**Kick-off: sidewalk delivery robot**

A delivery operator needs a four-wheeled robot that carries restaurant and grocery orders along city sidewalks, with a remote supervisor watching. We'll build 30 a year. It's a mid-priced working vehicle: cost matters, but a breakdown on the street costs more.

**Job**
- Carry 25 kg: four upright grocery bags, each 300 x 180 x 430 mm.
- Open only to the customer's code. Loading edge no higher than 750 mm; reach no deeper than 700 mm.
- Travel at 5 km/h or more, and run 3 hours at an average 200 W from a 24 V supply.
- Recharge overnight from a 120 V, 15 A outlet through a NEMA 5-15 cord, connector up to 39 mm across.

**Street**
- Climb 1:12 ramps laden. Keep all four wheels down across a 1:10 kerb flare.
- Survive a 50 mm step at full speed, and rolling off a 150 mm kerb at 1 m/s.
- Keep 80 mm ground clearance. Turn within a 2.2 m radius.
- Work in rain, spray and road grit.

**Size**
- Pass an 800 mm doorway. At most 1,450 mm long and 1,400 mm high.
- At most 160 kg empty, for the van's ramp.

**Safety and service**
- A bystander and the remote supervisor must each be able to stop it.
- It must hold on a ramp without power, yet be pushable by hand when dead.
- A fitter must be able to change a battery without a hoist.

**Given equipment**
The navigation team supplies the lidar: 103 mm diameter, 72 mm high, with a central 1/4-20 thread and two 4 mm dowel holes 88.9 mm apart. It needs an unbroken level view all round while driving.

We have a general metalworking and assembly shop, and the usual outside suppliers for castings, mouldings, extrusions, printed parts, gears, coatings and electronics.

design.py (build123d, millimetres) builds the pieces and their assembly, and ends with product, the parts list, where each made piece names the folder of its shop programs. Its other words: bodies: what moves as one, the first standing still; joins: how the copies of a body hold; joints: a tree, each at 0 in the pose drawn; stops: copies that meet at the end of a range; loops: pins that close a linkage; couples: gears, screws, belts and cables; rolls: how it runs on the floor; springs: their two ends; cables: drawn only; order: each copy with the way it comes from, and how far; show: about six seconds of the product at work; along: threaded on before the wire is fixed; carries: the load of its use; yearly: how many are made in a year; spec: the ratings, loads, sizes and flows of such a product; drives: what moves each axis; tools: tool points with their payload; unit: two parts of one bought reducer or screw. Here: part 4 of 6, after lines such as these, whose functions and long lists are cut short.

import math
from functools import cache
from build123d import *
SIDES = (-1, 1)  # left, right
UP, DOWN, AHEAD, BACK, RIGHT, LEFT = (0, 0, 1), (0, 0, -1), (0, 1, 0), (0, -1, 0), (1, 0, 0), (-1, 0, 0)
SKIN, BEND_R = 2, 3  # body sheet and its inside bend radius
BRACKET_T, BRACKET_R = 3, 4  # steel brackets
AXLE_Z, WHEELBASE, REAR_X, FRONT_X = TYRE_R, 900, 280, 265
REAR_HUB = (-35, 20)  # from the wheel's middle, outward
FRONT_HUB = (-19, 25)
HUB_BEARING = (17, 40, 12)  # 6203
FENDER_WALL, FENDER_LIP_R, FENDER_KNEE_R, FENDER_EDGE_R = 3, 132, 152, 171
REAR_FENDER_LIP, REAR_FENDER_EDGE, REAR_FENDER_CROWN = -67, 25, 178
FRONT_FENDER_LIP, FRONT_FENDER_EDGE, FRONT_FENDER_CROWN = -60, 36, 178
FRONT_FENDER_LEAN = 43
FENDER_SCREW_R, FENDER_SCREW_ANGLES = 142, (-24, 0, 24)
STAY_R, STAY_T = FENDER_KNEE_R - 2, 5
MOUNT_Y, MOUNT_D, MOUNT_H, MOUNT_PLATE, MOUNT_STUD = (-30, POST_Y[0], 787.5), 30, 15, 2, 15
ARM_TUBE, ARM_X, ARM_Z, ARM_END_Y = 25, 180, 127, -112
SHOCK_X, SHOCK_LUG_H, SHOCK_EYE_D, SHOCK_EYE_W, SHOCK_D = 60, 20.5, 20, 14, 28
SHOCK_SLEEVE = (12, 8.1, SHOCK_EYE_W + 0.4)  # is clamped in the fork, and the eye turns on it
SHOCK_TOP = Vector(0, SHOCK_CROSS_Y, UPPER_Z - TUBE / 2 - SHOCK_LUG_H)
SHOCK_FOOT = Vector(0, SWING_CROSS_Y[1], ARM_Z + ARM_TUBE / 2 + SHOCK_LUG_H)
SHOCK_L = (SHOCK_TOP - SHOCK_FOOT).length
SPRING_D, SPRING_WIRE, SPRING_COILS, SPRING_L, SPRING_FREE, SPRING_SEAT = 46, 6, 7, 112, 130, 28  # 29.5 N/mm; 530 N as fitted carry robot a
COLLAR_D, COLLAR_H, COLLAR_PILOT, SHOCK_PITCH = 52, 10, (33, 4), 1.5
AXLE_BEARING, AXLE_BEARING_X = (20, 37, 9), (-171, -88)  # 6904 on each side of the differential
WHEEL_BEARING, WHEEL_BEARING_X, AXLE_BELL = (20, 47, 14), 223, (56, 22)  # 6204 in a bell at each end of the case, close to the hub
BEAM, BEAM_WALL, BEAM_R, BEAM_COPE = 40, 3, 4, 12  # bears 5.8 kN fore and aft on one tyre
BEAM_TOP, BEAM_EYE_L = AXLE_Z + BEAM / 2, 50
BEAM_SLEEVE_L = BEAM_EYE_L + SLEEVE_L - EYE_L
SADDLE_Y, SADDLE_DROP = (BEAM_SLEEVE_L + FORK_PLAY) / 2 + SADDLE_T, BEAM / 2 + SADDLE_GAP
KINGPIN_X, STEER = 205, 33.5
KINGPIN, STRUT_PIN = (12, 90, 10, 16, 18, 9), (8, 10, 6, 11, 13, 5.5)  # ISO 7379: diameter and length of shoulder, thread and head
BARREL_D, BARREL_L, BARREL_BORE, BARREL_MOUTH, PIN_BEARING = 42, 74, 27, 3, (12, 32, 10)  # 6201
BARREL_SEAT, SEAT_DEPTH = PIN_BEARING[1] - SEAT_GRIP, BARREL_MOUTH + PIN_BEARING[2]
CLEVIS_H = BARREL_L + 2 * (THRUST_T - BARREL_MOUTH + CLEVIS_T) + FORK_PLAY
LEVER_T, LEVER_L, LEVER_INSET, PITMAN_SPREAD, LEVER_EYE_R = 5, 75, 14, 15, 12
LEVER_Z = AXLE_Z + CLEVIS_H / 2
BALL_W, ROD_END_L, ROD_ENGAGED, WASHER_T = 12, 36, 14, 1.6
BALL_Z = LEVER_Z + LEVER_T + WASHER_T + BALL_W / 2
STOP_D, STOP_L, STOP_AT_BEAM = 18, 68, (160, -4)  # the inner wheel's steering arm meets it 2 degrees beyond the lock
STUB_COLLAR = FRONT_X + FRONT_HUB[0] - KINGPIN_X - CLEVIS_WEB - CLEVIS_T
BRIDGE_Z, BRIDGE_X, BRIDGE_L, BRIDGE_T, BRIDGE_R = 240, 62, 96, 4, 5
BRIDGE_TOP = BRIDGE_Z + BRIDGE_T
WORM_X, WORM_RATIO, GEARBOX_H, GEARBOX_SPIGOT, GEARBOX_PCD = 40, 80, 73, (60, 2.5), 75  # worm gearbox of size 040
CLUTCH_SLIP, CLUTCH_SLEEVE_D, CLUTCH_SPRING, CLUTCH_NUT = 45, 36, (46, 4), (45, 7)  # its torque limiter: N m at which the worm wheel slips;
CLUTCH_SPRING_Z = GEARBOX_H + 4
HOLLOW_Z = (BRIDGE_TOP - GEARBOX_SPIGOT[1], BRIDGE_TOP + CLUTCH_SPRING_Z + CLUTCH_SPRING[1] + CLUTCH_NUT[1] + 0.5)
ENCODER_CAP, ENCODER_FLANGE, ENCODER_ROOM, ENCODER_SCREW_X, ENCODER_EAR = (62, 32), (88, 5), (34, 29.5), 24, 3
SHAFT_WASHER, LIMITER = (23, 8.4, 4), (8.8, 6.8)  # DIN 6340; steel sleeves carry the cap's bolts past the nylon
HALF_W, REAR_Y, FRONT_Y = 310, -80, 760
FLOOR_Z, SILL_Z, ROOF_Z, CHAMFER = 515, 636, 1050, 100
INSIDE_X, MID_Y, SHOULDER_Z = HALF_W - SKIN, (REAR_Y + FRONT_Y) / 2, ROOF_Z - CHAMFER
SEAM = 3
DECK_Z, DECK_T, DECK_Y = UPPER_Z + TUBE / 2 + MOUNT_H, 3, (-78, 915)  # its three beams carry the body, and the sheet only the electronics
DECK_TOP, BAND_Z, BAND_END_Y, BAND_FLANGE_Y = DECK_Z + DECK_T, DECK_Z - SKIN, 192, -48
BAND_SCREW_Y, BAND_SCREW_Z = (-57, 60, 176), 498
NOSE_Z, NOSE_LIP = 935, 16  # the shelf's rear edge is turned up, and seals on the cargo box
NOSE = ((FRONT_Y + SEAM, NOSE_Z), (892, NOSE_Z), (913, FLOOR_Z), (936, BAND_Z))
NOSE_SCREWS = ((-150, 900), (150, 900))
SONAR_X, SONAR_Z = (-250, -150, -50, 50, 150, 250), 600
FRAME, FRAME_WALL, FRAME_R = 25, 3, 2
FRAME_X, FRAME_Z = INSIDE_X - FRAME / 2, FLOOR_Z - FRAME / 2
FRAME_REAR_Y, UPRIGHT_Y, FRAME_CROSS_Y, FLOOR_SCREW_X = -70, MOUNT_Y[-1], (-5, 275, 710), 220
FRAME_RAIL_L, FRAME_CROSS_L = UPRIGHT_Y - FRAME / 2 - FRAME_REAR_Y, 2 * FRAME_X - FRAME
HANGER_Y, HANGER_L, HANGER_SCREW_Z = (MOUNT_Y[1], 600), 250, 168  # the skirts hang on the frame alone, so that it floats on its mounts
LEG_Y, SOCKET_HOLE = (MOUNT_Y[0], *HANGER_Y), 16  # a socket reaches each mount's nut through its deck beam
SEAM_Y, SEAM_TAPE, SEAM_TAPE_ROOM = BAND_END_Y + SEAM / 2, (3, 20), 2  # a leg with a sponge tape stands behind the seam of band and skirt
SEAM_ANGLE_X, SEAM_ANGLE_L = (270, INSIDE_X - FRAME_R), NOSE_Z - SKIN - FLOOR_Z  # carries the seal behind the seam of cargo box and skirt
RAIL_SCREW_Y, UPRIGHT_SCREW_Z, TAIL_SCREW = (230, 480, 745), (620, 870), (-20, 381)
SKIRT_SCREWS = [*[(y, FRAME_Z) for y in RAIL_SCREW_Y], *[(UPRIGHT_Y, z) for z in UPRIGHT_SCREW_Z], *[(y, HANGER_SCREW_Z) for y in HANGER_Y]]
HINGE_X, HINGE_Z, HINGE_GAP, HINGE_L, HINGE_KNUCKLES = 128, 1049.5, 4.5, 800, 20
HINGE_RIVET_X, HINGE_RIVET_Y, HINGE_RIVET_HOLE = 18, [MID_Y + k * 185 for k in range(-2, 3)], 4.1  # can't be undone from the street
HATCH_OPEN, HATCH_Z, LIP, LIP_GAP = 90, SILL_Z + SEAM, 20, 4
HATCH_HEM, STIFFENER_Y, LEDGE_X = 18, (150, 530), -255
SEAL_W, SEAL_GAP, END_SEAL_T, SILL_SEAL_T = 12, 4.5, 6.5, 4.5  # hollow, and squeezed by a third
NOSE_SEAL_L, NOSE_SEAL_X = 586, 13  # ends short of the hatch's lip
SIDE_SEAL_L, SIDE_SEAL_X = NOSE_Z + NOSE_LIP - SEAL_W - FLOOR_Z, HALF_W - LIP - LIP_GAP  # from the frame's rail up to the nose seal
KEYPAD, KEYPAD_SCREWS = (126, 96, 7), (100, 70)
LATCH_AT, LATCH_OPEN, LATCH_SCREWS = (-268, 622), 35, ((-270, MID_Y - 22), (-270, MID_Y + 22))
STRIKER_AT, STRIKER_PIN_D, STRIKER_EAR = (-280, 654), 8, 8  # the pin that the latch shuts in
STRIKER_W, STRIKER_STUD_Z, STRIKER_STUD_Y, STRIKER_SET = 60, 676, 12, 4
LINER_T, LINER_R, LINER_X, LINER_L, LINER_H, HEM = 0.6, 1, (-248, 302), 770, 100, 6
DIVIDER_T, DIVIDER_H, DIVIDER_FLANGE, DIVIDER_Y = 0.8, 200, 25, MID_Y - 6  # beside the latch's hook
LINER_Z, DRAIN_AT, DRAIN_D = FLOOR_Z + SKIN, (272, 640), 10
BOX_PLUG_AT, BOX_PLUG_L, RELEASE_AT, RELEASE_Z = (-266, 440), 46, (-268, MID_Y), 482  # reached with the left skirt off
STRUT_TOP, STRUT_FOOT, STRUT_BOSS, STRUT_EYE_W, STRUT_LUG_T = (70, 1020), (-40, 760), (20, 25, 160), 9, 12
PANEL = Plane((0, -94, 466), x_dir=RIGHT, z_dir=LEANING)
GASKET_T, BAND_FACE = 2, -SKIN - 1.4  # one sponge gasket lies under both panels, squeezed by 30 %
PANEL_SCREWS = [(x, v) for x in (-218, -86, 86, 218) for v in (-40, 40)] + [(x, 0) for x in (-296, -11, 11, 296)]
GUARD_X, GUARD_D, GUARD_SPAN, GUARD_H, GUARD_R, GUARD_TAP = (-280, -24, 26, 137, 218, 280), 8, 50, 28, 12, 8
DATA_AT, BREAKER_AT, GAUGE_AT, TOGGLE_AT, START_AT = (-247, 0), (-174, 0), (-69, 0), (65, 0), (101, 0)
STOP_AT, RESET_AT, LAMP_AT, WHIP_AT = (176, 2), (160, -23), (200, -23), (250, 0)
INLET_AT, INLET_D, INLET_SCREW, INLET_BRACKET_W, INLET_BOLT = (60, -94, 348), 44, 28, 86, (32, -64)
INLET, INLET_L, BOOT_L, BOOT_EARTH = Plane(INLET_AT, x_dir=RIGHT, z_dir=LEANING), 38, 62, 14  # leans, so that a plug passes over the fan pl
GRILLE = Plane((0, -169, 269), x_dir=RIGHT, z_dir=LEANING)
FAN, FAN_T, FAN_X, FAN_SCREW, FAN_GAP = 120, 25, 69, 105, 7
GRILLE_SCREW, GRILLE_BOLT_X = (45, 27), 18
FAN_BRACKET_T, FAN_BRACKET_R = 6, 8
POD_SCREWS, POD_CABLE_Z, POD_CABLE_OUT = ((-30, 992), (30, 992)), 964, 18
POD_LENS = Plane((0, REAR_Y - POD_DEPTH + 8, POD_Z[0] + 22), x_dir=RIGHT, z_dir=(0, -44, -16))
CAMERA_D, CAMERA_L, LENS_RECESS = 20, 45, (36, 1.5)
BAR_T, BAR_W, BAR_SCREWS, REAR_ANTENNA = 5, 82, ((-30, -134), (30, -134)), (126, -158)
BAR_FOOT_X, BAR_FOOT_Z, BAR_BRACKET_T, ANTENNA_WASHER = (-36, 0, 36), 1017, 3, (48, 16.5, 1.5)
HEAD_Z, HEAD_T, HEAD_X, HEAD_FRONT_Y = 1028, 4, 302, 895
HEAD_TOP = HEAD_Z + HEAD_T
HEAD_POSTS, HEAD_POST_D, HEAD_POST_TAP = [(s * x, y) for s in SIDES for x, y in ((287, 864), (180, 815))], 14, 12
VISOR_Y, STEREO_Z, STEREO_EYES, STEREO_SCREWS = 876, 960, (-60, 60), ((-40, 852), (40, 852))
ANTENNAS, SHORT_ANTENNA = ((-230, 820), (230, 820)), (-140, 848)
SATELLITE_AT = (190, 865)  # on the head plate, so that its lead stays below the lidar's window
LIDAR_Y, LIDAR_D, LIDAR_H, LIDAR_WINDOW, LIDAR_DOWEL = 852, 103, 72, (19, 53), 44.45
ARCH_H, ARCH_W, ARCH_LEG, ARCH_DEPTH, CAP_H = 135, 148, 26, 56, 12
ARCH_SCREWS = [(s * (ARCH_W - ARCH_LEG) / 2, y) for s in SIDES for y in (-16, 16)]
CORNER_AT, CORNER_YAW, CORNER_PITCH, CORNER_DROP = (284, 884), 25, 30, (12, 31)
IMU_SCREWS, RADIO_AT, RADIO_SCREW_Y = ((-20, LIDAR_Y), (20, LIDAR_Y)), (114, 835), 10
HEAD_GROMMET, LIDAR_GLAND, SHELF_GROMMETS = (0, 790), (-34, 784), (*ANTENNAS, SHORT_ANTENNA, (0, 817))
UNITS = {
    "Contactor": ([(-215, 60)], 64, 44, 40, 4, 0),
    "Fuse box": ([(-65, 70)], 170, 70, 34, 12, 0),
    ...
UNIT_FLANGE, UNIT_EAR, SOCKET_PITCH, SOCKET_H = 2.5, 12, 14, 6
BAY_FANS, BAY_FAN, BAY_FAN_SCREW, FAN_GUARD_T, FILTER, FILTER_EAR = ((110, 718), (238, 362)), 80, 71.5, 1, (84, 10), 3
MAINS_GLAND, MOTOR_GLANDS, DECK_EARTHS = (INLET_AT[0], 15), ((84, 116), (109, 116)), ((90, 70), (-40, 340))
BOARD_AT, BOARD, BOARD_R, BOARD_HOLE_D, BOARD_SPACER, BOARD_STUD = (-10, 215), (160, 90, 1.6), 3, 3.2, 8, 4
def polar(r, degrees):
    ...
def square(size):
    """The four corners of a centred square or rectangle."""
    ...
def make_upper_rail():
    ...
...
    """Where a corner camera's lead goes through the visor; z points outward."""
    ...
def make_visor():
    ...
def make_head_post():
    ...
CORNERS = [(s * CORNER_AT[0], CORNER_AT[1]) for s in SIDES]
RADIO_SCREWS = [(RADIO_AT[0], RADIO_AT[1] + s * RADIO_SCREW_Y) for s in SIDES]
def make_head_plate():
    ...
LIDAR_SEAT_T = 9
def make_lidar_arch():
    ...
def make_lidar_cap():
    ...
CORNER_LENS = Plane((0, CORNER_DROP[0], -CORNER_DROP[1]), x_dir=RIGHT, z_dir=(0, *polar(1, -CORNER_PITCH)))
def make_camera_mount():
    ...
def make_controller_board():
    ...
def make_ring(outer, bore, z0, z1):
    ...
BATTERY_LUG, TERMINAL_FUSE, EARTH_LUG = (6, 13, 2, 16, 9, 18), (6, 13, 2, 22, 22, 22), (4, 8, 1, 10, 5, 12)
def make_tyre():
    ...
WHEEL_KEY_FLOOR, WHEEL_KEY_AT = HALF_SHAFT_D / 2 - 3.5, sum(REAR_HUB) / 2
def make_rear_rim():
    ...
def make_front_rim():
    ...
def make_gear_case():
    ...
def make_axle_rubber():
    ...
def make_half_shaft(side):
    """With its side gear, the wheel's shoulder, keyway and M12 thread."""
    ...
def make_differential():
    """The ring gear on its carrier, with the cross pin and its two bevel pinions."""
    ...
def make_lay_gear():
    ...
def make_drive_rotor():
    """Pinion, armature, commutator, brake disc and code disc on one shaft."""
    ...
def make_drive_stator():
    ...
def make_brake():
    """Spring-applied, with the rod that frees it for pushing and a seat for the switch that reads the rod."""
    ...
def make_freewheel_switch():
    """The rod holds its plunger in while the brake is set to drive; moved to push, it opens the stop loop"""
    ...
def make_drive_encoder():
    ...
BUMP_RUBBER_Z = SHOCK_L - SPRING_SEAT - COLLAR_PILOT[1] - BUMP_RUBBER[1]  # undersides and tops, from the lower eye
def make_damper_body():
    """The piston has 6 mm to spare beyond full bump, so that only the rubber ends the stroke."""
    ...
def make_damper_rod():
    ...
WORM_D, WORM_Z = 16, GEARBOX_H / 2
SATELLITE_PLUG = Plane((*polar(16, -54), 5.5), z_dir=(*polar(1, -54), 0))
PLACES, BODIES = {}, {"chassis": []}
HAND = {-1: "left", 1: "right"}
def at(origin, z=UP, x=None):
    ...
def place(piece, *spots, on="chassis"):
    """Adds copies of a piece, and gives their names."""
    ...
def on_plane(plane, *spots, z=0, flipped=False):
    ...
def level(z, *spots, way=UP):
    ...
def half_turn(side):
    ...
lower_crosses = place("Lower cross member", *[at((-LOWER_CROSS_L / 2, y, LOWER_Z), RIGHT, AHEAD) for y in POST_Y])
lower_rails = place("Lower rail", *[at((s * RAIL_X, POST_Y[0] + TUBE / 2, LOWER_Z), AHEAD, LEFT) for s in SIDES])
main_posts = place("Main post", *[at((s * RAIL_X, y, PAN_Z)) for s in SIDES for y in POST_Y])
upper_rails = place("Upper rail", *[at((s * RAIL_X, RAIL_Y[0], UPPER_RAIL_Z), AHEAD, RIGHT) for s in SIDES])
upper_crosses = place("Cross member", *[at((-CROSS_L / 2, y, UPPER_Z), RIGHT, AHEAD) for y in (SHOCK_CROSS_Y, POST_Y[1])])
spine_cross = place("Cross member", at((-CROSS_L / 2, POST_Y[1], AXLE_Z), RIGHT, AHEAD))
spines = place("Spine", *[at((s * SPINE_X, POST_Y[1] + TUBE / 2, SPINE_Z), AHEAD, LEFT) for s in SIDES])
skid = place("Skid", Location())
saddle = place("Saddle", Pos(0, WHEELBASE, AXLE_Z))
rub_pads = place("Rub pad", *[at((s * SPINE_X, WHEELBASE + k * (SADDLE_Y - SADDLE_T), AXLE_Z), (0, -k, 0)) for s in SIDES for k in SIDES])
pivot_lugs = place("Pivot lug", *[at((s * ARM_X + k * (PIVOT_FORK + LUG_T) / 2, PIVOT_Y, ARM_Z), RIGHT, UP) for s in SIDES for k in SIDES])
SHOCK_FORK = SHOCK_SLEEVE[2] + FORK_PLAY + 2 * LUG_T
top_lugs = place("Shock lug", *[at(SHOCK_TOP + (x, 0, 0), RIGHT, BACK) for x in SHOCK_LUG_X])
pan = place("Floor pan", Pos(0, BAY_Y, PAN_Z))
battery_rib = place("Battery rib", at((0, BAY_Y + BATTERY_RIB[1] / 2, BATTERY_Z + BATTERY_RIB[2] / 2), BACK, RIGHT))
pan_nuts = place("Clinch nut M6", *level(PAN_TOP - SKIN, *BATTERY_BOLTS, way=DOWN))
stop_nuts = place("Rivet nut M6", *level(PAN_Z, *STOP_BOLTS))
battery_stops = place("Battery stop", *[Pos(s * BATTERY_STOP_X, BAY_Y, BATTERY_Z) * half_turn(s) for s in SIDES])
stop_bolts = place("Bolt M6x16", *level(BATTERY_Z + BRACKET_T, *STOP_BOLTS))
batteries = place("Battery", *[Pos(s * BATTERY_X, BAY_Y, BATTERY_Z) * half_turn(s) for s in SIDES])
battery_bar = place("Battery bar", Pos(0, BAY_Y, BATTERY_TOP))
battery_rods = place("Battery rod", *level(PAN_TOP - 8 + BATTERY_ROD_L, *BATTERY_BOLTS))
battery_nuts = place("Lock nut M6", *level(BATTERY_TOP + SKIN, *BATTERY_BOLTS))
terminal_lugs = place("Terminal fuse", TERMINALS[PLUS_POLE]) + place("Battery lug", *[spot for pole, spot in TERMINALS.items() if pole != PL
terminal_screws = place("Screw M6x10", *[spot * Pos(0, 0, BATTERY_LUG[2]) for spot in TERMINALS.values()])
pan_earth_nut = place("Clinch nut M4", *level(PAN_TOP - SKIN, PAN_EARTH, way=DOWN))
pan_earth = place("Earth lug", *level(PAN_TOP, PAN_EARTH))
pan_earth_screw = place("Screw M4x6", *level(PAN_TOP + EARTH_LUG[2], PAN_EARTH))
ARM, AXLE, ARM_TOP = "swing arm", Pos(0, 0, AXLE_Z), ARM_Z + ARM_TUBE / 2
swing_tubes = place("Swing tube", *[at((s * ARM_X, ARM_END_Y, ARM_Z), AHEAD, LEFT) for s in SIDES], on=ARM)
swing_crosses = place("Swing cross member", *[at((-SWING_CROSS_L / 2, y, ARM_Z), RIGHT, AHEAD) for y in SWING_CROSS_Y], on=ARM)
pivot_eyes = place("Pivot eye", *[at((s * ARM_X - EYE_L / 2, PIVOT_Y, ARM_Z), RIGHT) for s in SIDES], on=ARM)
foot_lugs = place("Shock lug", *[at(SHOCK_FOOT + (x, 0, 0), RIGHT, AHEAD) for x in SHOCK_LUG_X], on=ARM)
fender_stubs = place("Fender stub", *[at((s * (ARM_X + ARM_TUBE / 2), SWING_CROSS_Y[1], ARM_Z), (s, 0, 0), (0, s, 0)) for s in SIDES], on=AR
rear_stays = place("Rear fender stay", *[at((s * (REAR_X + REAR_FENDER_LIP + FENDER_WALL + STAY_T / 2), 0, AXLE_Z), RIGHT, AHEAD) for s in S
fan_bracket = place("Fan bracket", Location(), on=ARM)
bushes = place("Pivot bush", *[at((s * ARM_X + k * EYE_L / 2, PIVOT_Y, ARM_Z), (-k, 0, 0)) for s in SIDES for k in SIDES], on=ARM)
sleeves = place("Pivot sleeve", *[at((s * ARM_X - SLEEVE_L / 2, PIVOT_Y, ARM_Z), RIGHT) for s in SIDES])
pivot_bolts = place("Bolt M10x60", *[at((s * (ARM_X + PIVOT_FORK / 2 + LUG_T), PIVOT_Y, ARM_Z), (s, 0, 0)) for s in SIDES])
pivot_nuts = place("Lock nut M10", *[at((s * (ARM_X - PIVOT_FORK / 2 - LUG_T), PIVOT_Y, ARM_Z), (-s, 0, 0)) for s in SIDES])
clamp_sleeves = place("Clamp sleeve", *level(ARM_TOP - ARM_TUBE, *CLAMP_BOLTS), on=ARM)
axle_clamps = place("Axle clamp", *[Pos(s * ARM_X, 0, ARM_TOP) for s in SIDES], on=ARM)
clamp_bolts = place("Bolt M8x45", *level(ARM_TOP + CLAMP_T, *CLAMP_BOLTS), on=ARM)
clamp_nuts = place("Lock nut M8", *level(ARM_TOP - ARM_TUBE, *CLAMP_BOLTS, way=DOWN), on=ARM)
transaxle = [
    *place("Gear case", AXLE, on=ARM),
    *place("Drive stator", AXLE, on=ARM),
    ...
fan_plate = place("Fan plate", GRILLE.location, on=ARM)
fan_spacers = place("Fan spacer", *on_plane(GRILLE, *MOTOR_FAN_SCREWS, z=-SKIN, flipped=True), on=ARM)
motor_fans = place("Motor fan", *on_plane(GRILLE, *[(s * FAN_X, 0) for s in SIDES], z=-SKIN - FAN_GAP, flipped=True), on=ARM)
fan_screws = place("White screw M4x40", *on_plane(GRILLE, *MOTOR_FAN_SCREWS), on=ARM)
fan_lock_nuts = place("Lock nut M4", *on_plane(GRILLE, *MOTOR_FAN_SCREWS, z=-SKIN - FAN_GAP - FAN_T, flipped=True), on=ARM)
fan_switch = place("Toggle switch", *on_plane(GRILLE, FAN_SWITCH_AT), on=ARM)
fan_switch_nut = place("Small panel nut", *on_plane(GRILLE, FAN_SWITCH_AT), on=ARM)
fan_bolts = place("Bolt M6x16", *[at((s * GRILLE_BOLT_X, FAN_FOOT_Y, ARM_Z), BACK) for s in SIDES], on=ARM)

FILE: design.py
fan_nuts = place("Rivet nut M6", *[at((s * GRILLE_BOLT_X, FAN_FOOT_Y + FAN_BRACKET_T, ARM_Z), BACK) for s in SIDES], on=ARM)
grille_screws = place("White screw M5x8", *on_plane(GRILLE, *[(s * GRILLE_SCREW[0], GRILLE_SCREW[1]) for s in SIDES]), on=ARM)

# ---- Front beam
BEAM_BODY, SHAFT, BARREL_Z = "front beam", "steering shaft", AXLE_Z - BARREL_L / 2
on_roll_axis = lambda y, way=AHEAD: at((0, WHEELBASE + y, AXLE_Z), way)
front_beam = place("Front beam", at((BEAM_COPE - KINGPIN_X, WHEELBASE, AXLE_Z), RIGHT, AHEAD), on=BEAM_BODY)
barrels = place("Barrel", *[at((s * KINGPIN_X, WHEELBASE, BARREL_Z)) for s in SIDES], on=BEAM_BODY)
beam_eye = place("Beam eye", on_roll_axis(-BEAM_EYE_L / 2), on=BEAM_BODY)
beam_bushes = place("Pivot bush", *[on_roll_axis(k * BEAM_EYE_L / 2, (0, -k, 0)) for k in SIDES], on=BEAM_BODY)
bridge = place("Steering bridge", Pos(0, WHEELBASE, BRIDGE_Z), on=BEAM_BODY)
steering_stops = place("Steering stop", *[Pos(s * STOP_AT_BEAM[0], WHEELBASE + STOP_AT_BEAM[1], BEAM_TOP - BEAM) for s in SIDES], on=BEAM_BODY)
beam_sleeve = place("Beam sleeve", on_roll_axis(-BEAM_SLEEVE_L / 2))
beam_bolt, beam_nut = place("Bolt M10x80", on_roll_axis(SADDLE_Y)), place("Lock nut M10", on_roll_axis(-SADDLE_Y, BACK))


def ball_joint(x, body, from_below=False):
    """The bolt, washer and nut that clamp a rod end's ball on a lever."""
    y = WHEELBASE - LEVER_L
    above, below = at((x, y, BALL_Z + BALL_W / 2)), at((x, y, LEVER_Z), DOWN)
    return {
        "washer": place("Washer M8", at((x, y, LEVER_Z + LEVER_T)), on=body),
        "ball": place("Rod end ball", at((x, y, BALL_Z)), on=body),
        "bolt": place("Bolt M8x30", below if from_below else above, on=body),
        "nut": place("Lock nut M8", above if from_below else below, on=body),
    }


def fender_with_screws(piece, spot, lip, body):
    screws = [spot * at((lip, *polar(FENDER_SCREW_R, 90 + a)), LEFT) for a in FENDER_SCREW_ANGLES]
    return place(piece, spot, on=body), place("Screw M4x8", *screws, on=body)

def corner(s):
    """Both wheels, the knuckle, tie rod and damper of one side."""
    out, hand, c = (s, 0, 0), HAND[s], {}
    rear, front, knuckle, tie = (f"{hand} {name}" for name in ("rear wheel", "front wheel", "knuckle", "tie rod"))
    on_rear = lambda z: at((s * (REAR_X + z), 0, AXLE_Z), out, UP)
    on_front = lambda z: at((s * (FRONT_X + z), WHEELBASE, AXLE_Z), out, UP)
    on_pin = lambda z, way=UP: at((s * KINGPIN_X, WHEELBASE, z), way)
    c["rear wheel"] = place("Rear rim", on_rear(0), on=rear) + place("Tyre", on_rear(0), on=rear)
    c["key"] = place("Wheel key", Pos(s * (REAR_X + WHEEL_KEY_AT), 0, AXLE_Z + WHEEL_KEY_FLOOR), on=rear)
    c["rear washer"], c["rear nut"] = place("Washer M12", on_rear(REAR_HUB[1]), on=rear), place("Lock nut M12", on_rear(REAR_HUB[1] + 2.5), on=rear)
    c["rear fender"], c["rear fender screws"] = fender_with_screws("Rear fender", Pos(s * REAR_X, 0, AXLE_Z) * half_turn(s), REAR_FENDER_LIP, ARM)

    c["clevis"] = place("Clevis", on_pin(AXLE_Z) * half_turn(s), on=knuckle)
    c["stub"] = place("Stub axle", on_front(FRONT_HUB[0] - STUB_COLLAR), on=knuckle)
    c["arm"] = place("Steering arm", on_pin(LEVER_Z + LEVER_T / 2) * Rot(0, 180 * (s < 0), 0), on=knuckle)
    c["stay"] = place("Front fender stay", at((s * (FRONT_X + FRONT_FENDER_LIP + FENDER_WALL + STAY_T / 2), WHEELBASE, AXLE_Z), RIGHT, AHEAD), on=knuckle)
    c["front fender"], c["front fender screws"] = fender_with_screws("Front fender", Pos(s * FRONT_X, WHEELBASE, AXLE_Z) * Rot(FRONT_FENDER_LEAN, 0, 0) * half_turn(s), FRONT_FENDER_LIP, knuckle)
    rings = [on_pin(BARREL_Z + z) for z in (BARREL_MOUTH, BARREL_L - SEAT_DEPTH)]
    c["pin bearings"] = list(zip(place("Pin bearing outer", *rings, on=BEAM_BODY), place("Pin bearing inner", *rings, on=knuckle)))
    c["barrel spacer"] = place("Barrel spacer", on_pin(BARREL_Z + SEAT_DEPTH), on=knuckle)
    c["thrust"] = place("Thrust washer", on_pin(BARREL_Z + BARREL_MOUTH, DOWN), on_pin(BARREL_Z + BARREL_L - BARREL_MOUTH), on=knuckle)
    c["kingpin"] = place("Kingpin", on_pin(LEVER_Z + LEVER_T - KINGPIN[1]), on=knuckle)
    c["kingpin washer"], c["kingpin nut"] = place("Washer M10", on_pin(AXLE_Z - CLEVIS_H / 2, DOWN), on=knuckle), place("Lock nut M10", on_pin(AXLE_Z - CLEVIS_H / 2 - 2, DOWN), on=knuckle)
    c["front wheel"] = place("Front rim", on_front(0), on=front) + place("Tyre", on_front(0), on=front)
    seats = [on_front(FRONT_HUB[0]), on_front(FRONT_HUB[1] - HUB_BEARING[2])]
    c["hub bearings"] = list(zip(place("Hub bearing outer", *seats, on=front), place("Hub bearing inner", *seats, on=knuckle)))
    c["hub spacer"] = place("Hub spacer", on_front(FRONT_HUB[0] + HUB_BEARING[2]), on=knuckle)
    c["front washer"], c["front nut"] = place("Washer M12", on_front(FRONT_HUB[1]), on=knuckle), place("Lock nut M12", on_front(FRONT_HUB[1] + 2.5), on=knuckle)

    inner, outer, y = s * PITMAN_SPREAD, s * (KINGPIN_X - LEVER_INSET), WHEELBASE - LEVER_L
    c["balls"] = [ball_joint(inner, SHAFT, from_below=True), ball_joint(outer, knuckle)]
    c["rod ends"] = place("Rod end", Pos(inner, y, BALL_Z) * half_turn(s), Pos(outer, y, BALL_Z) * half_turn(-s), on=tie)
    c["tie rod"] = place("Tie rod", at((inner + s * (ROD_END_L - ROD_ENGAGED), y, BALL_Z), out), on=tie)
    c["jam nuts"] = place("Thin nut M8", at((inner + s * ROD_END_L, y, BALL_Z), out, AHEAD), at((outer - s * ROD_END_L, y, BALL_Z), (-s, 0, 0), AHEAD), on=tie)

    damper = at(SHOCK_FOOT + (s * SHOCK_X, 0, 0), tuple(SHOCK_TOP - SHOCK_FOOT), RIGHT)
    seat = damper * Pos(0, 0, SHOCK_L - SPRING_SEAT - SPRING_L)
    c["damper"] = place("Damper body", damper, on=f"{hand} damper body") + place("Damper rod", damper, on=f"{hand} damper rod")
    c["spring"], c["collar"] = place("Spring", seat), place("Spring collar", seat, on=f"{hand} damper body")
    c["collar screw"] = place("Set screw M4x8", seat * at((0, SHOCK_D / 2 + 8, -COLLAR_H / 2), AHEAD), on=f"{hand} damper body")
    c["bump rubber"] = place("Bump rubber", damper * Pos(0, 0, BUMP_RUBBER_Z), on=f"{hand} damper rod")
    c["spring ends"] = [tuple(spot.position) for spot in (seat, seat * Pos(0, 0, SPRING_L))]
    ends = ((SHOCK_TOP, "chassis"), (SHOCK_FOOT, ARM))
    c["damper sleeves"] = [place("Damper sleeve", at(p + (s * SHOCK_X - SHOCK_SLEEVE[2] / 2, 0, 0), RIGHT), on=body)[0] for p, body in ends]
    c["damper bolts"] = [place("Bolt M8x35", at(p + (s * (SHOCK_X + SHOCK_FORK / 2), 0, 0), out), on=body)[0] for p, body in ends]
    c["damper nuts"] = [place("Lock nut M8", at(p + (s * (SHOCK_X - SHOCK_FORK / 2), 0, 0), (-s, 0, 0)), on=body)[0] for p, body in ends]
    return c


corners = {s: corner(s) for s in SIDES}

# ---- Steering drive
GEARBOX, GEARBOX_TOP = Pos(0, WHEELBASE, BRIDGE_TOP), BRIDGE_TOP + GEARBOX_H
on_shaft = lambda spots: [(x, WHEELBASE + y) for x, y in spots]
ENCODER_Z, ENCODER_SCREWS = GEARBOX_TOP + ENCODER_CAP[1], on_shaft([(s * ENCODER_SCREW_X, 0) for s in SIDES])
steering_shaft = place("Steering shaft", Pos(0, WHEELBASE, 0), on=SHAFT)
pitman_arm = place("Pitman arm", Pos(0, WHEELBASE, LEVER_Z + LEVER_T / 2), on=SHAFT)
steering_key = place("Steering key", at((STEERING_KEY_FLOOR, WHEELBASE, STEERING_KEY_Z), RIGHT, UP), on=SHAFT)
shaft_washer = place("Shaft washer", Pos(0, WHEELBASE, HOLLOW_Z[1]), on=SHAFT)
magnet_screw = place("Magnet screw", Pos(0, WHEELBASE, HOLLOW_Z[1] + SHAFT_WASHER[2]), on=SHAFT)
gearmotor = place("Steering gearmotor", GEARBOX, on=BEAM_BODY) + place("Gearmotor output", GEARBOX, on=SHAFT)
worm, worm_wheel = place("Steering worm", GEARBOX, on="steering worm"), place("Worm wheel", GEARBOX, on=SHAFT)
crank_cap = place("Crank cap", GEARBOX * at((WORM_X, 50, WORM_Z), AHEAD), on=BEAM_BODY)
clutch = [
    *place("Clutch cone", GEARBOX, on=SHAFT),
    *place("Clutch spring", GEARBOX * Pos(0, 0, CLUTCH_SPRING_Z), on=SHAFT),
    *place("Clutch nut", GEARBOX * Pos(0, 0, CLUTCH_SPRING_Z + CLUTCH_SPRING[1]), on=SHAFT),
]
gearbox_bolts = place("Bolt M6x16", *level(BRIDGE_Z, *on_shaft(GEARBOX_BOLTS), way=DOWN), on=BEAM_BODY)
encoder_cap = place("Encoder cap", Pos(0, WHEELBASE, GEARBOX_TOP), on=BEAM_BODY)
limiters = place("Limiter", *level(GEARBOX_TOP, *on_shaft(GEARBOX_BOLTS[:2])), on=BEAM_BODY)
cap_bolts = place("Bolt M6x16", *level(GEARBOX_TOP + ENCODER_FLANGE[1], *on_shaft(GEARBOX_BOLTS[:2])), on=BEAM_BODY)
cap_inserts = place("Insert M4", *level(ENCODER_Z, *ENCODER_SCREWS), on=BEAM_BODY)
steering_encoder = place("Steering encoder", Pos(0, WHEELBASE, ENCODER_Z), on=BEAM_BODY)
encoder_screws = place("Screw M4x10", *level(ENCODER_Z + ENCODER_EAR, *ENCODER_SCREWS), on=BEAM_BODY)

# ---- Deck, body frame and electronics
MOUNT_Z = DECK_Z - MOUNT_H
mount_nuts = place("Rivet nut M6", *level(MOUNT_Z, *MOUNTS))
mounts = [place("Rubber mount", Pos(x, y, MOUNT_Z + MOUNT_PLATE)) + place("Mount stud", Pos(x, y, MOUNT_Z), at((x, y, DECK_Z), DOWN)) for x, y in MOUNTS]
deck = place("Deck", Pos(0, 0, DECK_Z))
deck_beams = place("Deck beam", *[at((-FRAME_CROSS_L / 2, y, DECK_TOP + FRAME / 2), RIGHT, AHEAD) for y in MOUNT_Y])
deck_nuts = place("Lock nut M6", *level(DECK_TOP + FRAME_WALL, *MOUNTS))
legs = place("Frame leg", *level(DECK_TOP, *[(s * FRAME_X, y) for s in SIDES for y in LEG_Y]))
seam_legs = place("Frame leg", *level(DECK_TOP, *[(s * (FRAME_X - SEAM_TAPE_ROOM), SEAM_Y) for s in SIDES]))
seam_tapes = place("Seam tape", *[Pos(s * (INSIDE_X - SEAM_TAPE_ROOM), SEAM_Y, DECK_TOP) * half_turn(s) for s in SIDES])
seam_angles = place("Seam angle", *[Pos(0, 0, FLOOR_Z + SEAM_ANGLE_L / 2) * Rot(0, 180 * (s < 0), 0) for s in SIDES])
side_seals = place("Side seal", *[at((s * SIDE_SEAL_X, FRONT_Y + SEAM, FLOOR_Z + SIDE_SEAL_L / 2), BACK, (s, 0, 0)) for s in SIDES])
uprights = place("Upright", *[Pos(s * FRAME_X, UPRIGHT_Y, DECK_TOP) * half_turn(s) for s in SIDES])
hangers = place("Skirt hanger", *[Pos(s * FRAME_X, y, DECK_Z - HANGER_L) * half_turn(s) for s in SIDES for y in HANGER_Y])
frame_rails = place("Frame rail", *[at((s * FRAME_X, FRAME_REAR_Y, FRAME_Z), AHEAD, RIGHT) for s in SIDES])
frame_crosses = place("Frame cross member", *[at((-FRAME_CROSS_L / 2, y, FRAME_Z), RIGHT, AHEAD) for y in FRAME_CROSS_Y])
top_cross = place("Frame cross member", at((-FRAME_CROSS_L / 2, UPRIGHT_Y, NOSE_Z - SKIN - FRAME / 2), RIGHT, AHEAD))
cross_nuts = place("Rivet nut M5", *level(FLOOR_Z, *sorted(FLOOR_SCREWS, key=lambda spot: spot[1])), *level(NOSE_Z - SKIN, *SHELF_SCREWS))
on_sides = lambda x, spots, way=1: [at((s * x, *spot), (s * way, 0, 0)) for s in SIDES for spot in spots]
rail_nuts = place("Rivet nut M5", *on_sides(INSIDE_X, [(y, BAND_SCREW_Z) for y in BAND_SCREW_Y] + [(y, FRAME_Z) for y in RAIL_SCREW_Y]))
upright_nuts = place("Rivet nut M5", *on_sides(INSIDE_X, [(UPRIGHT_Y, z) for z in UPRIGHT_SCREW_Z]))
hanger_nuts = place("Rivet nut M5", *on_sides(INSIDE_X, [(y, HANGER_SCREW_Z) for y in HANGER_Y]))
skirt_brackets = place("Skirt bracket", *[Pos(s * INSIDE_X, TAIL_SCREW[0], DECK_Z) * half_turn(s) for s in SIDES])
bracket_nuts = place("Clinch nut M5", *on_sides(INSIDE_X - SKIN, [TAIL_SCREW], -1))
deck_grommets = [place(f"{name} grommet", *level(DECK_TOP, spot))[0] for name, spot in zip(("Battery", "Drive", "Steering"), DECK_GROMMETS)]
deck_glands = place("Gland", *level(DECK_Z, *DECK_GLANDS, way=DOWN))
deck_gland_nuts = place("Gland nut", *level(DECK_TOP, *DECK_GLANDS))
deck_earths = place("Earth lug", *level(DECK_TOP, *DECK_EARTHS))
deck_earth_screws = place("Screw M4x6", *level(DECK_TOP + EARTH_LUG[2], *DECK_EARTHS))
units = [copy for name, (spots, *_) in UNITS.items() for copy in place(name, *level(DECK_TOP, *spots))]
unit_screws = place("Screw M4x8", *level(DECK_TOP + UNIT_FLANGE, *UNIT_SCREWS))
bay_fans = place("Bay fan", *level(DECK_TOP, *BAY_FANS))
fan_guards = place("Fan guard", *level(DECK_TOP + FAN_T, *BAY_FANS))
bay_fan_screws = place("Screw M4x30", *level(DECK_TOP + FAN_T + FAN_GUARD_T, *BAY_FAN_SCREWS))
fan_filters = place("Fan filter", *[at((x, y, DECK_Z), DOWN, RIGHT) for x, y in FILTERS])
filter_screws = place("Screw M4x8", *level(DECK_Z - FILTER_EAR, *FILTER_SCREWS, way=DOWN))
BOARD_Z = DECK_TOP + BOARD_SPACER
board_spacers = place("Board spacer", *level(DECK_TOP, *BOARD_SCREWS))
board = place("Controller board", Pos(*BOARD_AT, BOARD_Z))
board_screws = place("Screw M3x6", *level(BOARD_Z + BOARD[2], *BOARD_SCREWS))

# ---- Band, service panel and skirts
band_tail = place("Band tail", Location())
band_sides = place("Band side", *[at((s * (HALF_W - SKIN / 2), 0, 0), RIGHT, AHEAD) for s in SIDES])
band_nuts = place("Clinch nut M4", *on_plane(PANEL, *PANEL_SCREWS, z=BAND_FACE - SKIN, flipped=True))
panel_gasket = place("Panel gasket", PANEL.offset(BAND_FACE).location)
band_screws = place("White screw M5x12", *on_sides(HALF_W, [(y, BAND_SCREW_Z) for y in BAND_SCREW_Y]))
service_panel = place("Service panel", PANEL.location)
switch_panel = place("Switch panel", PANEL.location)
panel_screws = place("Screw M4x8", *on_plane(PANEL, *PANEL_SCREWS))
guards = place("Guard", *on_plane(PANEL, *[(x, 0) for x in GUARD_X]))
guard_screws = place("Screw M4x8", *on_plane(PANEL, *GUARD_SCREWS, z=-SKIN, flipped=True))
FRONT_FITTED = {
    "Data socket": (DATA_AT, "Panel nut M22"),
    "Battery gauge": (GAUGE_AT, "Gauge ring"),
    "Start button": (START_AT, "Panel nut M16"),
    "Stop button": (STOP_AT, "Panel nut M22"),
    "Status lamp": (LAMP_AT, "Small panel nut"),
    "Whip antenna": (WHIP_AT, "Small panel nut"),
}
fittings = [place(name, *on_plane(PANEL, spot))[0] for name, (spot, _) in FRONT_FITTED.items()]
fitting_nuts = [place(nut, *on_plane(PANEL, spot, z=-SKIN, flipped=True))[0] for spot, nut in FRONT_FITTED.values()]
switches = place("Toggle switch", *on_plane(PANEL, TOGGLE_AT)) + place("Reset button", *on_plane(PANEL, RESET_AT))
switch_nuts = place("Small panel nut", *on_plane(PANEL, TOGGLE_AT, RESET_AT))
breaker = place("Breaker", *on_plane(PANEL, BREAKER_AT))
breaker_nuts = place("Clinch nut M4", *on_plane(PANEL, *BREAKER_SCREWS, z=-SKIN, flipped=True))
breaker_screws = place("Screw M4x8", *on_plane(PANEL, *BREAKER_SCREWS, z=4))
inlet_bracket = place("Inlet bracket", Location())
inlet_nuts = place("Clinch nut M3", *on_plane(INLET, *[(0, s * INLET_SCREW) for s in SIDES], z=-SKIN, flipped=True))
inlet_bolts = place("Screw M4x8", *level(BAND_Z - SKIN, *INLET_BOLTS, way=DOWN))
inlet = place("Mains inlet", INLET.location)
inlet_boot = place("Inlet boot", INLET.location)
INLET_LUG = at((*INLET_EARTH, BAND_Z - SKIN), DOWN, BACK)
inlet_earth, inlet_earth_screw = place("Earth lug", INLET_LUG), place("Screw M4x10", INLET_LUG * Pos(0, 0, EARTH_LUG[2]))
inlet_screws = place("Screw M3x6", *on_plane(INLET, *[(0, s * INLET_SCREW) for s in SIDES], z=2))
skirts = place("Skirt", *[at((s * (HALF_W - SKIN / 2), 0, 0), RIGHT, AHEAD) for s in SIDES])
skirt_screws = place("White screw M5x12", *on_sides(HALF_W, SKIRT_SCREWS)) + place("White screw M5x8", *on_sides(HALF_W, [TAIL_SCREW]))

# ---- Nose and sensor head
nose = place("Nose", Location())
shelf_screws = place("Screw M5x12", *level(NOSE_Z, *SHELF_SCREWS))
nose_screws = place("Screw M4x6", *level(BAND_Z, *NOSE_SCREWS, way=DOWN))
sonars = place("Ultrasonic sensor", *[nose_face(x, SONAR_Z).location for x in SONAR_X])
sonar_nuts = place("Panel nut M16", *[on_plane(nose_face(x, SONAR_Z), (0, 0), z=-SKIN, flipped=True)[0] for x in SONAR_X])
shelf_grommets = [
    *place("Antenna grommet", *[Pos(*spot, NOSE_Z) * half_turn(s) for s, spot in zip(SIDES, ANTENNAS)]),
    *place("Short antenna grommet", *level(NOSE_Z, SHORT_ANTENNA)),
    *place("Shelf grommet", *level(NOSE_Z, SHELF_GROMMETS[-1])),
]
nose_seal = place("Nose seal", at((NOSE_SEAL_X, NOSE[0][0], NOSE_Z + NOSE_LIP), BACK, UP))
visor = place("Visor", Location())
visor_grommets = place("Small grommet", *[visor_port(s).location for s in SIDES])
stereo_camera = place("Stereo camera", Pos(0, STEREO_SCREWS[0][1], NOSE_Z + SKIN))
stereo_screws = place("Screw M4x10", *level(NOSE_Z - SKIN, *STEREO_SCREWS, way=DOWN))
head_posts = place("Head post", *level(NOSE_Z, *HEAD_POSTS))
post_screws = place("Screw M5x10", *level(NOSE_Z - SKIN, *HEAD_POSTS, way=DOWN))
head_plate = place("Head plate", Pos(0, 0, HEAD_Z))
head_screws = place("Screw M5x10", *level(HEAD_TOP, *HEAD_POSTS))
head_grommet = place("Head grommet", *level(HEAD_TOP, HEAD_GROMMET))
lidar_gland = place("Gland", *level(HEAD_Z, LIDAR_GLAND, way=DOWN))
lidar_gland_nut = place("Gland nut", *level(HEAD_TOP, LIDAR_GLAND))
front_antennas = place("Antenna", *level(HEAD_TOP, *ANTENNAS)) + place("Short antenna", *level(HEAD_TOP, SHORT_ANTENNA))
front_antenna_nuts = place("Panel nut M16", *level(HEAD_Z, *ANTENNAS, SHORT_ANTENNA, way=DOWN))
antenna_plugs = lambda spots: list(zip(place("Antenna plug", *spots), place("Plug boot", *spots)))
front_plugs = antenna_plugs(level(HEAD_TOP, *ANTENNAS, SHORT_ANTENNA))
inertial_unit = place("Inertial unit", Pos(0, LIDAR_Y, HEAD_TOP))
radio = place("Radio", Pos(*RADIO_AT, HEAD_TOP))
sensor_screws = place("Screw M4x10", *level(HEAD_Z, *IMU_SCREWS, *RADIO_SCREWS, way=DOWN))
ARCH_FEET, LIDAR_Z = [(x, LIDAR_Y + y) for x, y in ARCH_SCREWS], HEAD_TOP + ARCH_H
arch = place("Lidar arch", Pos(0, LIDAR_Y, HEAD_TOP))
arch_inserts = place("Insert M4", *level(HEAD_TOP, *ARCH_FEET, way=DOWN))
arch_screws = place("Screw M4x10", *level(HEAD_Z, *ARCH_FEET, way=DOWN))
dowels = place("Dowel 4x12", *level(LIDAR_Z - 8, *[(s * LIDAR_DOWEL, LIDAR_Y) for s in SIDES]))
lidar = [place(name, Pos(0, LIDAR_Y, LIDAR_Z))[0] for name in ("Lidar base", "Lidar window", "Lidar top")]
lidar_screw = place("Lidar screw", at((0, LIDAR_Y, LIDAR_Z - LIDAR_SEAT_T), DOWN))
lidar_cap = place("Lidar cap", Pos(0, LIDAR_Y, LIDAR_Z + LIDAR_H))
SATELLITE = Pos(*SATELLITE_AT, HEAD_TOP) * Rot(0, 0, -90)
satellite_antenna = place("Satellite antenna", SATELLITE) + place("Satellite plug", SATELLITE * SATELLITE_PLUG.location)
CORNER_MOUNTS = [Pos(x, y, HEAD_Z) * Rot(0, 0, -math.copysign(CORNER_YAW, x)) for x, y in CORNERS]
CORNER_CAMERAS = [spot * CORNER_LENS.location * Pos(0, 0, CAMERA_L - 9) for spot in CORNER_MOUNTS]
camera_mounts = place("Camera mount", *CORNER_MOUNTS)
mount_inserts = place("Insert M4", *level(HEAD_Z, *CORNERS))
mount_screws = place("Screw M4x10", *level(HEAD_TOP, *CORNERS))
corner_cameras = place("Camera", *CORNER_CAMERAS)

# ---- Cargo box
across = lambda y, x=0, z=0: at((x, y, z), BACK, RIGHT)  # a flat piece that stands across the robot, behind y
STRUT_Y = {"rear": SHELL_Y[0] + STRUT_BOSS[1], "front": SHELL_Y[1] - STRUT_BOSS[1]}
INWARD = {"rear": 1, "front": -1}
STRUT_WAY = tuple(Vector(STRUT_FOOT[0] - STRUT_TOP[0], 0, STRUT_FOOT[1] - STRUT_TOP[1]).normalized())
cargo_floor = place("Cargo floor", Location())
fixed_side = place("Fixed side", Location())
end_walls = place("Rear wall", across(SHELL_Y[0])) + place("Front wall", across(FRONT_Y))
wall_strip = place("Wall strip", across(SHELL_Y[0] + SKIN))
strut_bosses = place("Strut boss", *[at((STRUT_FOOT[0], y, STRUT_FOOT[1]), STRUT_WAY, tuple(Vector(way).cross(Vector(STRUT_WAY)))) for y, way in zip(SHELL_Y, (AHEAD, BACK))])
BEHIND_ENDS = (across(SHELL_Y[0] + SEAL_W), across(SHELL_Y[1]))
wall_flanges = place("Wall flange", *BEHIND_ENDS)
gutter = place("Gutter", Location())
wall_nuts = place("Clinch nut M4", *[at((x, SHELL_Y[0], BAR_FOOT_Z), AHEAD) for x in BAR_FOOT_X])
wall_grommet = place("Grommet", at((0, SHELL_Y[0], POD_CABLE_Z), AHEAD))
floor_grommet = place("Small grommet", Pos(*RELEASE_AT, LINER_Z))
BOX_SOCKET = at((*BOX_PLUG_AT, FLOOR_Z), DOWN, RIGHT)
box_socket, box_plug = place("Box socket", BOX_SOCKET), place("Box plug", BOX_SOCKET)
box_socket_nut = place("Panel nut M22", Pos(*BOX_PLUG_AT, LINER_Z) * Rot(0, 0, 30))
release_ring = place("Release ring", Pos(*RELEASE_AT, RELEASE_Z))
band_seal = place("Band seal", Pos(0, REAR_Y, FLOOR_Z))
sill_guard = place("Sill guard", Pos(0, MID_Y, 0))
end_seals = place("End seal", *BEHIND_ENDS)
sill_seal = place("Sill seal", Pos(LIP + SEAL_GAP - END_SEAL_T - HALF_W, MID_Y, SILL_Z))
grip = place("Grip pocket", Pos(0, SHELL_Y[0], LINER_Z))
LATCH = Pos(LATCH_AT[0], MID_Y, LATCH_AT[1])
latch = place("Latch case", LATCH) + place("Latch hook", LATCH, on="latch hook")
latch_screws = place("Screw M4x8", *level(SILL_Z, *LATCH_SCREWS))
CARGO_SENSORS, CARGO_SENSOR = [(185, MID_Y + s * LINER_L / 4) for s in SIDES], (30, 24, 8)
cargo_sensors = place("Cargo sensor", *level(ROOF_Z - SKIN - CARGO_SENSOR[2], *CARGO_SENSORS))
liner = place("Liner", Pos(0, 0, LINER_Z))
divider = place("Divider", across(DIVIDER_Y, z=LINER_Z + LINER_T))
floor_screws = place("Screw M5x12", *level(LINER_Z + LINER_T, *FLOOR_SCREWS))
drain = place("Drain spout", *level(LINER_Z + LINER_T, DRAIN_AT))
pod = place("Pod", Pos(0, REAR_Y, 0))
pod_inserts = place("Insert M4", *[at((x, REAR_Y, z), AHEAD) for x, z in POD_SCREWS])
pod_screws = place("Screw M4x8", *[at((x, SHELL_Y[0], z), AHEAD) for x, z in POD_SCREWS])
rear_camera = place("Camera", POD_LENS.location)
REAR_ANTENNAS = [(s * REAR_ANTENNA[0], REAR_ANTENNA[1]) for s in SIDES]
bar_bracket = place("Bar bracket", Location())
bar_foot_screws = place("Screw M4x8", *[at((x, REAR_Y - BAR_BRACKET_T, BAR_FOOT_Z), BACK) for x in BAR_FOOT_X])
antenna_bar = place("Antenna bar", Pos(0, 0, ROOF_Z))
bar_screws = place("Screw M4x8", *level(ROOF_Z - BAR_BRACKET_T, *BAR_SCREWS, way=DOWN))
rear_antennas = place("Antenna", *level(ROOF_Z + BAR_T, *REAR_ANTENNAS))
rear_plugs = antenna_plugs(level(ROOF_Z + BAR_T, *REAR_ANTENNAS))
antenna_washers = place("Antenna washer", *level(ROOF_Z, *REAR_ANTENNAS, way=DOWN))
rear_antenna_nuts = place("Panel nut M16", *level(ROOF_Z - ANTENNA_WASHER[2], *REAR_ANTENNAS, way=DOWN))

# ---- Hatch
HATCH, HINGE = "hatch", Pos(HINGE_X, MID_Y, HINGE_Z)
hatch = place("Hatch", Location(), on=HATCH)
hatch_lips = place("Hatch lip", across(SHELL_Y[0]), across(FRONT_Y), on=HATCH)
lip_flanges = place("Lip flange", *BEHIND_ENDS, on=HATCH)
stiffeners = place("Hatch stiffener", *[across(y) for y in STIFFENER_Y], on=HATCH)
strut_lugs = place("Strut lug", across(STRUT_Y["rear"], *STRUT_TOP), across(STRUT_Y["front"] + STRUT_LUG_T, *STRUT_TOP), on=HATCH)
lug_screws = place("White screw M4x8", *level(ROOF_Z, *STRUT_LUG_SCREWS), on=HATCH)
striker = place("Striker", Pos(0, MID_Y, 0), on=HATCH)
striker_pin = place("Striker pin", at((STRIKER_AT[0], MID_Y, STRIKER_AT[1]), AHEAD), on=HATCH)
STRIKER_STUDS = [(MID_Y + s * STRIKER_STUD_Y, STRIKER_STUD_Z) for s in SIDES]
striker_studs = place("Stud M5x12", *[at((-HALF_W, *p), RIGHT) for p in STRIKER_STUDS], on=HATCH)
striker_nuts = place("Lock nut M5", *[at((BRACKET_T - INSIDE_X, *p), RIGHT) for p in STRIKER_STUDS], on=HATCH)
pull = place("Pull pocket", PULL_PLANE.location, on=HATCH)
keypad = place("Keypad", KEYPAD_PLANE.location, on=HATCH)
keypad_screws = place("Screw M3x6", *on_plane(KEYPAD_PLANE, *square(KEYPAD_SCREWS), z=-SKIN, flipped=True), on=HATCH)
hinge = place("Roof leaf", HINGE) + place("Hatch leaf", HINGE, on=HATCH)
hatch_rivets, roof_rivets = (place("Rivet 4x4", *level(ROOF_Z, *[(HINGE_X + s * HINGE_RIVET_X, y) for y in HINGE_RIVET_Y]), on=body) for s, body in zip(SIDES, (HATCH, "chassis")))
STRUT_PLANE = {end: y + INWARD[end] * STRUT_PIN[1] / 2 for end, y in STRUT_Y.items()}
struts, foot_pins, top_pins = {}, [], []
for end, y in STRUT_Y.items():
    spot, way = at((STRUT_TOP[0], STRUT_PLANE[end], STRUT_TOP[1]), STRUT_WAY, AHEAD), (0, INWARD[end], 0)
    struts[end] = place("Gas spring tube", spot, on=f"{end} gas spring tube") + place("Gas spring rod", spot, on=f"{end} gas spring rod")
    foot_pins += place("Shoulder screw", at((STRUT_FOOT[0], y, STRUT_FOOT[1]), way))
    top_pins += place("Shoulder screw", at((STRUT_TOP[0], y, STRUT_TOP[1]), way), on=HATCH)

def copies(piece, shape):
    return [spot * shape for spot in PLACES[piece]]


if __name__ == "__main__":
    assembly = Compound(children=[
        *copies("Upper rail", make_upper_rail()),  # Upper rail
        *copies("Cross member", make_cross_member()),  # Cross member
        *copies("Lower cross member", make_lower_cross_member()),  # Lower cross member
        *copies("Lower rail", make_lower_rail()),  # Lower rail
        *copies("Main post", make_main_post()),  # Main post
        *copies("Spine", make_spine()),  # Spine
        *copies("Skid", make_skid()),  # Skid
        *copies("Saddle", make_saddle()),  # Saddle
        *copies("Front beam", make_front_beam()),  # Front beam
        *copies("Beam eye", make_beam_eye()),  # Beam eye
        *copies("Beam sleeve", make_beam_sleeve()),  # Beam sleeve
        *copies("Rub pad", make_rub_pad()),  # Rub pad
        *copies("Barrel", make_barrel()),  # Barrel
        *copies("Pivot lug", make_pivot_lug()),  # Pivot lug
        *copies("Shock lug", make_shock_lug()),  # Shock lug
        *copies("Steering stop", make_steering_stop()),  # Steering stop
        *copies("Floor pan", make_floor_pan()),  # Floor pan
        *copies("Battery rib", make_battery_rib()),  # Battery rib
        *copies("Battery stop", make_battery_stop()),  # Battery stop
        *copies("Battery bar", make_battery_bar()),  # Battery bar
        *copies("Swing tube", make_swing_tube()),  # Swing tube
        *copies("Swing cross member", make_swing_cross_member()),  # Swing cross member
        *copies("Fender stub", make_fender_stub()),  # Fender stub
        *copies("Pivot eye", make_pivot_eye()),  # Pivot eye
        *copies("Pivot bush", make_pivot_bush()),  # Pivot bush
        *copies("Pivot sleeve", make_pivot_sleeve()),  # Pivot sleeve
        *copies("Clamp sleeve", make_clamp_sleeve()),  # Clamp sleeve
        *copies("Axle clamp", make_axle_clamp()),  # Axle clamp
        *copies("Spring", make_spring()),  # Spring
        *copies("Spring collar", make_spring_collar()),  # Spring collar
        *copies("Rear fender stay", make_rear_fender_stay()),  # Rear fender stay
        *copies("Front fender stay", make_front_fender_stay()),  # Front fender stay
        *copies("Rear fender", make_rear_fender()),  # Rear fender
        *copies("Front fender", make_front_fender()),  # Front fender
        *copies("Fan bracket", make_fan_bracket()),  # Fan bracket
        *copies("Fan plate", make_fan_plate()),  # Fan plate
        *copies("Barrel spacer", make_barrel_spacer()),  # Barrel spacer
        *copies("Thrust washer", make_thrust_washer()),  # Thrust washer
        *copies("Hub spacer", make_hub_spacer()),  # Hub spacer
        *copies("Clevis", make_clevis()),  # Clevis
        *copies("Stub axle", make_stub_axle()),  # Stub axle
        *copies("Steering arm", make_steering_arm()),  # Steering arm
        *copies("Pitman arm", make_pitman_arm()),  # Pitman arm
        *copies("Steering shaft", make_steering_shaft()),  # Steering shaft
        *copies("Tie rod", make_tie_rod()),  # Tie rod
        *copies("Steering bridge", make_steering_bridge()),  # Steering bridge
        *copies("Encoder cap", make_encoder_cap()),  # Encoder cap
        *copies("Deck", make_deck()),  # Deck
        *copies("Deck beam", make_deck_beam()),  # Deck beam
        *copies("Seam angle", make_seam_angle()),  # Seam angle
        *copies("Frame rail", make_frame_rail()),  # Frame rail
        *copies("Frame cross member", make_frame_cross_member()),  # Frame cross member
        *copies("Frame leg", make_frame_leg()),  # Frame leg
        *copies("Upright", make_upright()),  # Upright
        *copies("Skirt hanger", make_skirt_hanger()),  # Skirt hanger
        *copies("Skirt bracket", make_skirt_bracket()),  # Skirt bracket
        *copies("Skirt", make_skirt()),  # Skirt
        *copies("Band tail", make_band_tail()),  # Band tail
        *copies("Band side", make_band_side()),  # Band side
        *copies("Panel gasket", make_panel_gasket()),  # Panel gasket
        *copies("Service panel", make_service_panel()),  # Service panel
        *copies("Switch panel", make_switch_panel()),  # Switch panel
        *copies("Guard", make_guard()),  # Guard
        *copies("Inlet bracket", make_inlet_bracket()),  # Inlet bracket
        *copies("Nose", make_nose()),  # Nose
        *copies("Cargo floor", make_cargo_floor()),  # Cargo floor
        *copies("Fixed side", make_fixed_side()),  # Fixed side
        *copies("Rear wall", make_rear_wall()),  # Rear wall
        *copies("Wall strip", make_wall_strip()),  # Wall strip
        *copies("Front wall", make_front_wall()),  # Front wall
        *copies("Wall flange", make_wall_flange()),  # Wall flange
        *copies("Lip flange", make_lip_flange()),  # Lip flange
        *copies("Gutter", make_gutter()),  # Gutter
        *copies("Liner", make_liner()),  # Liner
        *copies("Divider", make_divider()),  # Divider
        *copies("Strut boss", make_strut_boss()),  # Strut boss
        *copies("Strut lug", make_strut_lug()),  # Strut lug
        *copies("Hatch", make_hatch()),  # Hatch
        *copies("Hatch lip", make_hatch_lip()),  # Hatch lip
        *copies("Hatch stiffener", make_hatch_stiffener()),  # Hatch stiffener
        *copies("Striker", make_striker()),  # Striker
        *copies("Striker pin", make_striker_pin()),  # Striker pin
        *copies("Pull pocket", make_pull_pocket()),  # Pull pocket
        *copies("Grip pocket", make_grip_pocket()),  # Grip pocket
        *copies("Pod", make_pod()),  # Pod
        *copies("Bar bracket", make_bar_bracket()),  # Bar bracket
        *copies("Antenna bar", make_antenna_bar()),  # Antenna bar
        *copies("Visor", make_visor()),  # Visor
        *copies("Head post", make_head_post()),  # Head post
        *copies("Head plate", make_head_plate()),  # Head plate
        *copies("Lidar arch", make_lidar_arch()),  # Lidar arch
        *copies("Lidar cap", make_lidar_cap()),  # Lidar cap
        *copies("Camera mount", make_camera_mount()),  # Camera mount
        *copies("Controller board", make_controller_board()),  # Controller board
        *copies("Tyre", make_tyre()),  # Tyre
        *copies("Rear rim", make_rear_rim()),  # Rear rim
        *copies("Front rim", make_front_rim()),  # Front rim
        *copies("Gear case", make_gear_case()),  # Gear case
        *copies("Drive stator", make_drive_stator()),  # Drive stator
        *copies("Drive rotor", make_drive_rotor()),  # Drive rotor
        *copies("Lay gear", make_lay_gear()),  # Lay gear
        *copies("Differential", make_differential()),  # Differential
        *copies("Left half shaft", make_half_shaft(-1)),  # Left half shaft
        *copies("Right half shaft", make_half_shaft(1)),  # Right half shaft
        *copies("Axle bearing", make_ring(AXLE_BEARING[1], AXLE_BEARING[0] + 0.05, 0, AXLE_BEARING[2])),  # Axle bearing
        *copies("Wheel bearing", make_ring(WHEEL_BEARING[1], WHEEL_BEARING[0] + 0.05, 0, WHEEL_BEARING[2])),  # Wheel bearing
        *copies("Axle rubber", make_axle_rubber()),  # Axle rubber
        *copies("Brake", make_brake()),  # Brake
        *copies("Freewheel switch", make_freewheel_switch()),  # Freewheel switch
        *copies("Drive encoder", make_drive_encoder()),  # Drive encoder
        *copies("Damper body", make_damper_body()),  # Damper body
        *copies("Damper rod", make_damper_rod()),  # Damper rod
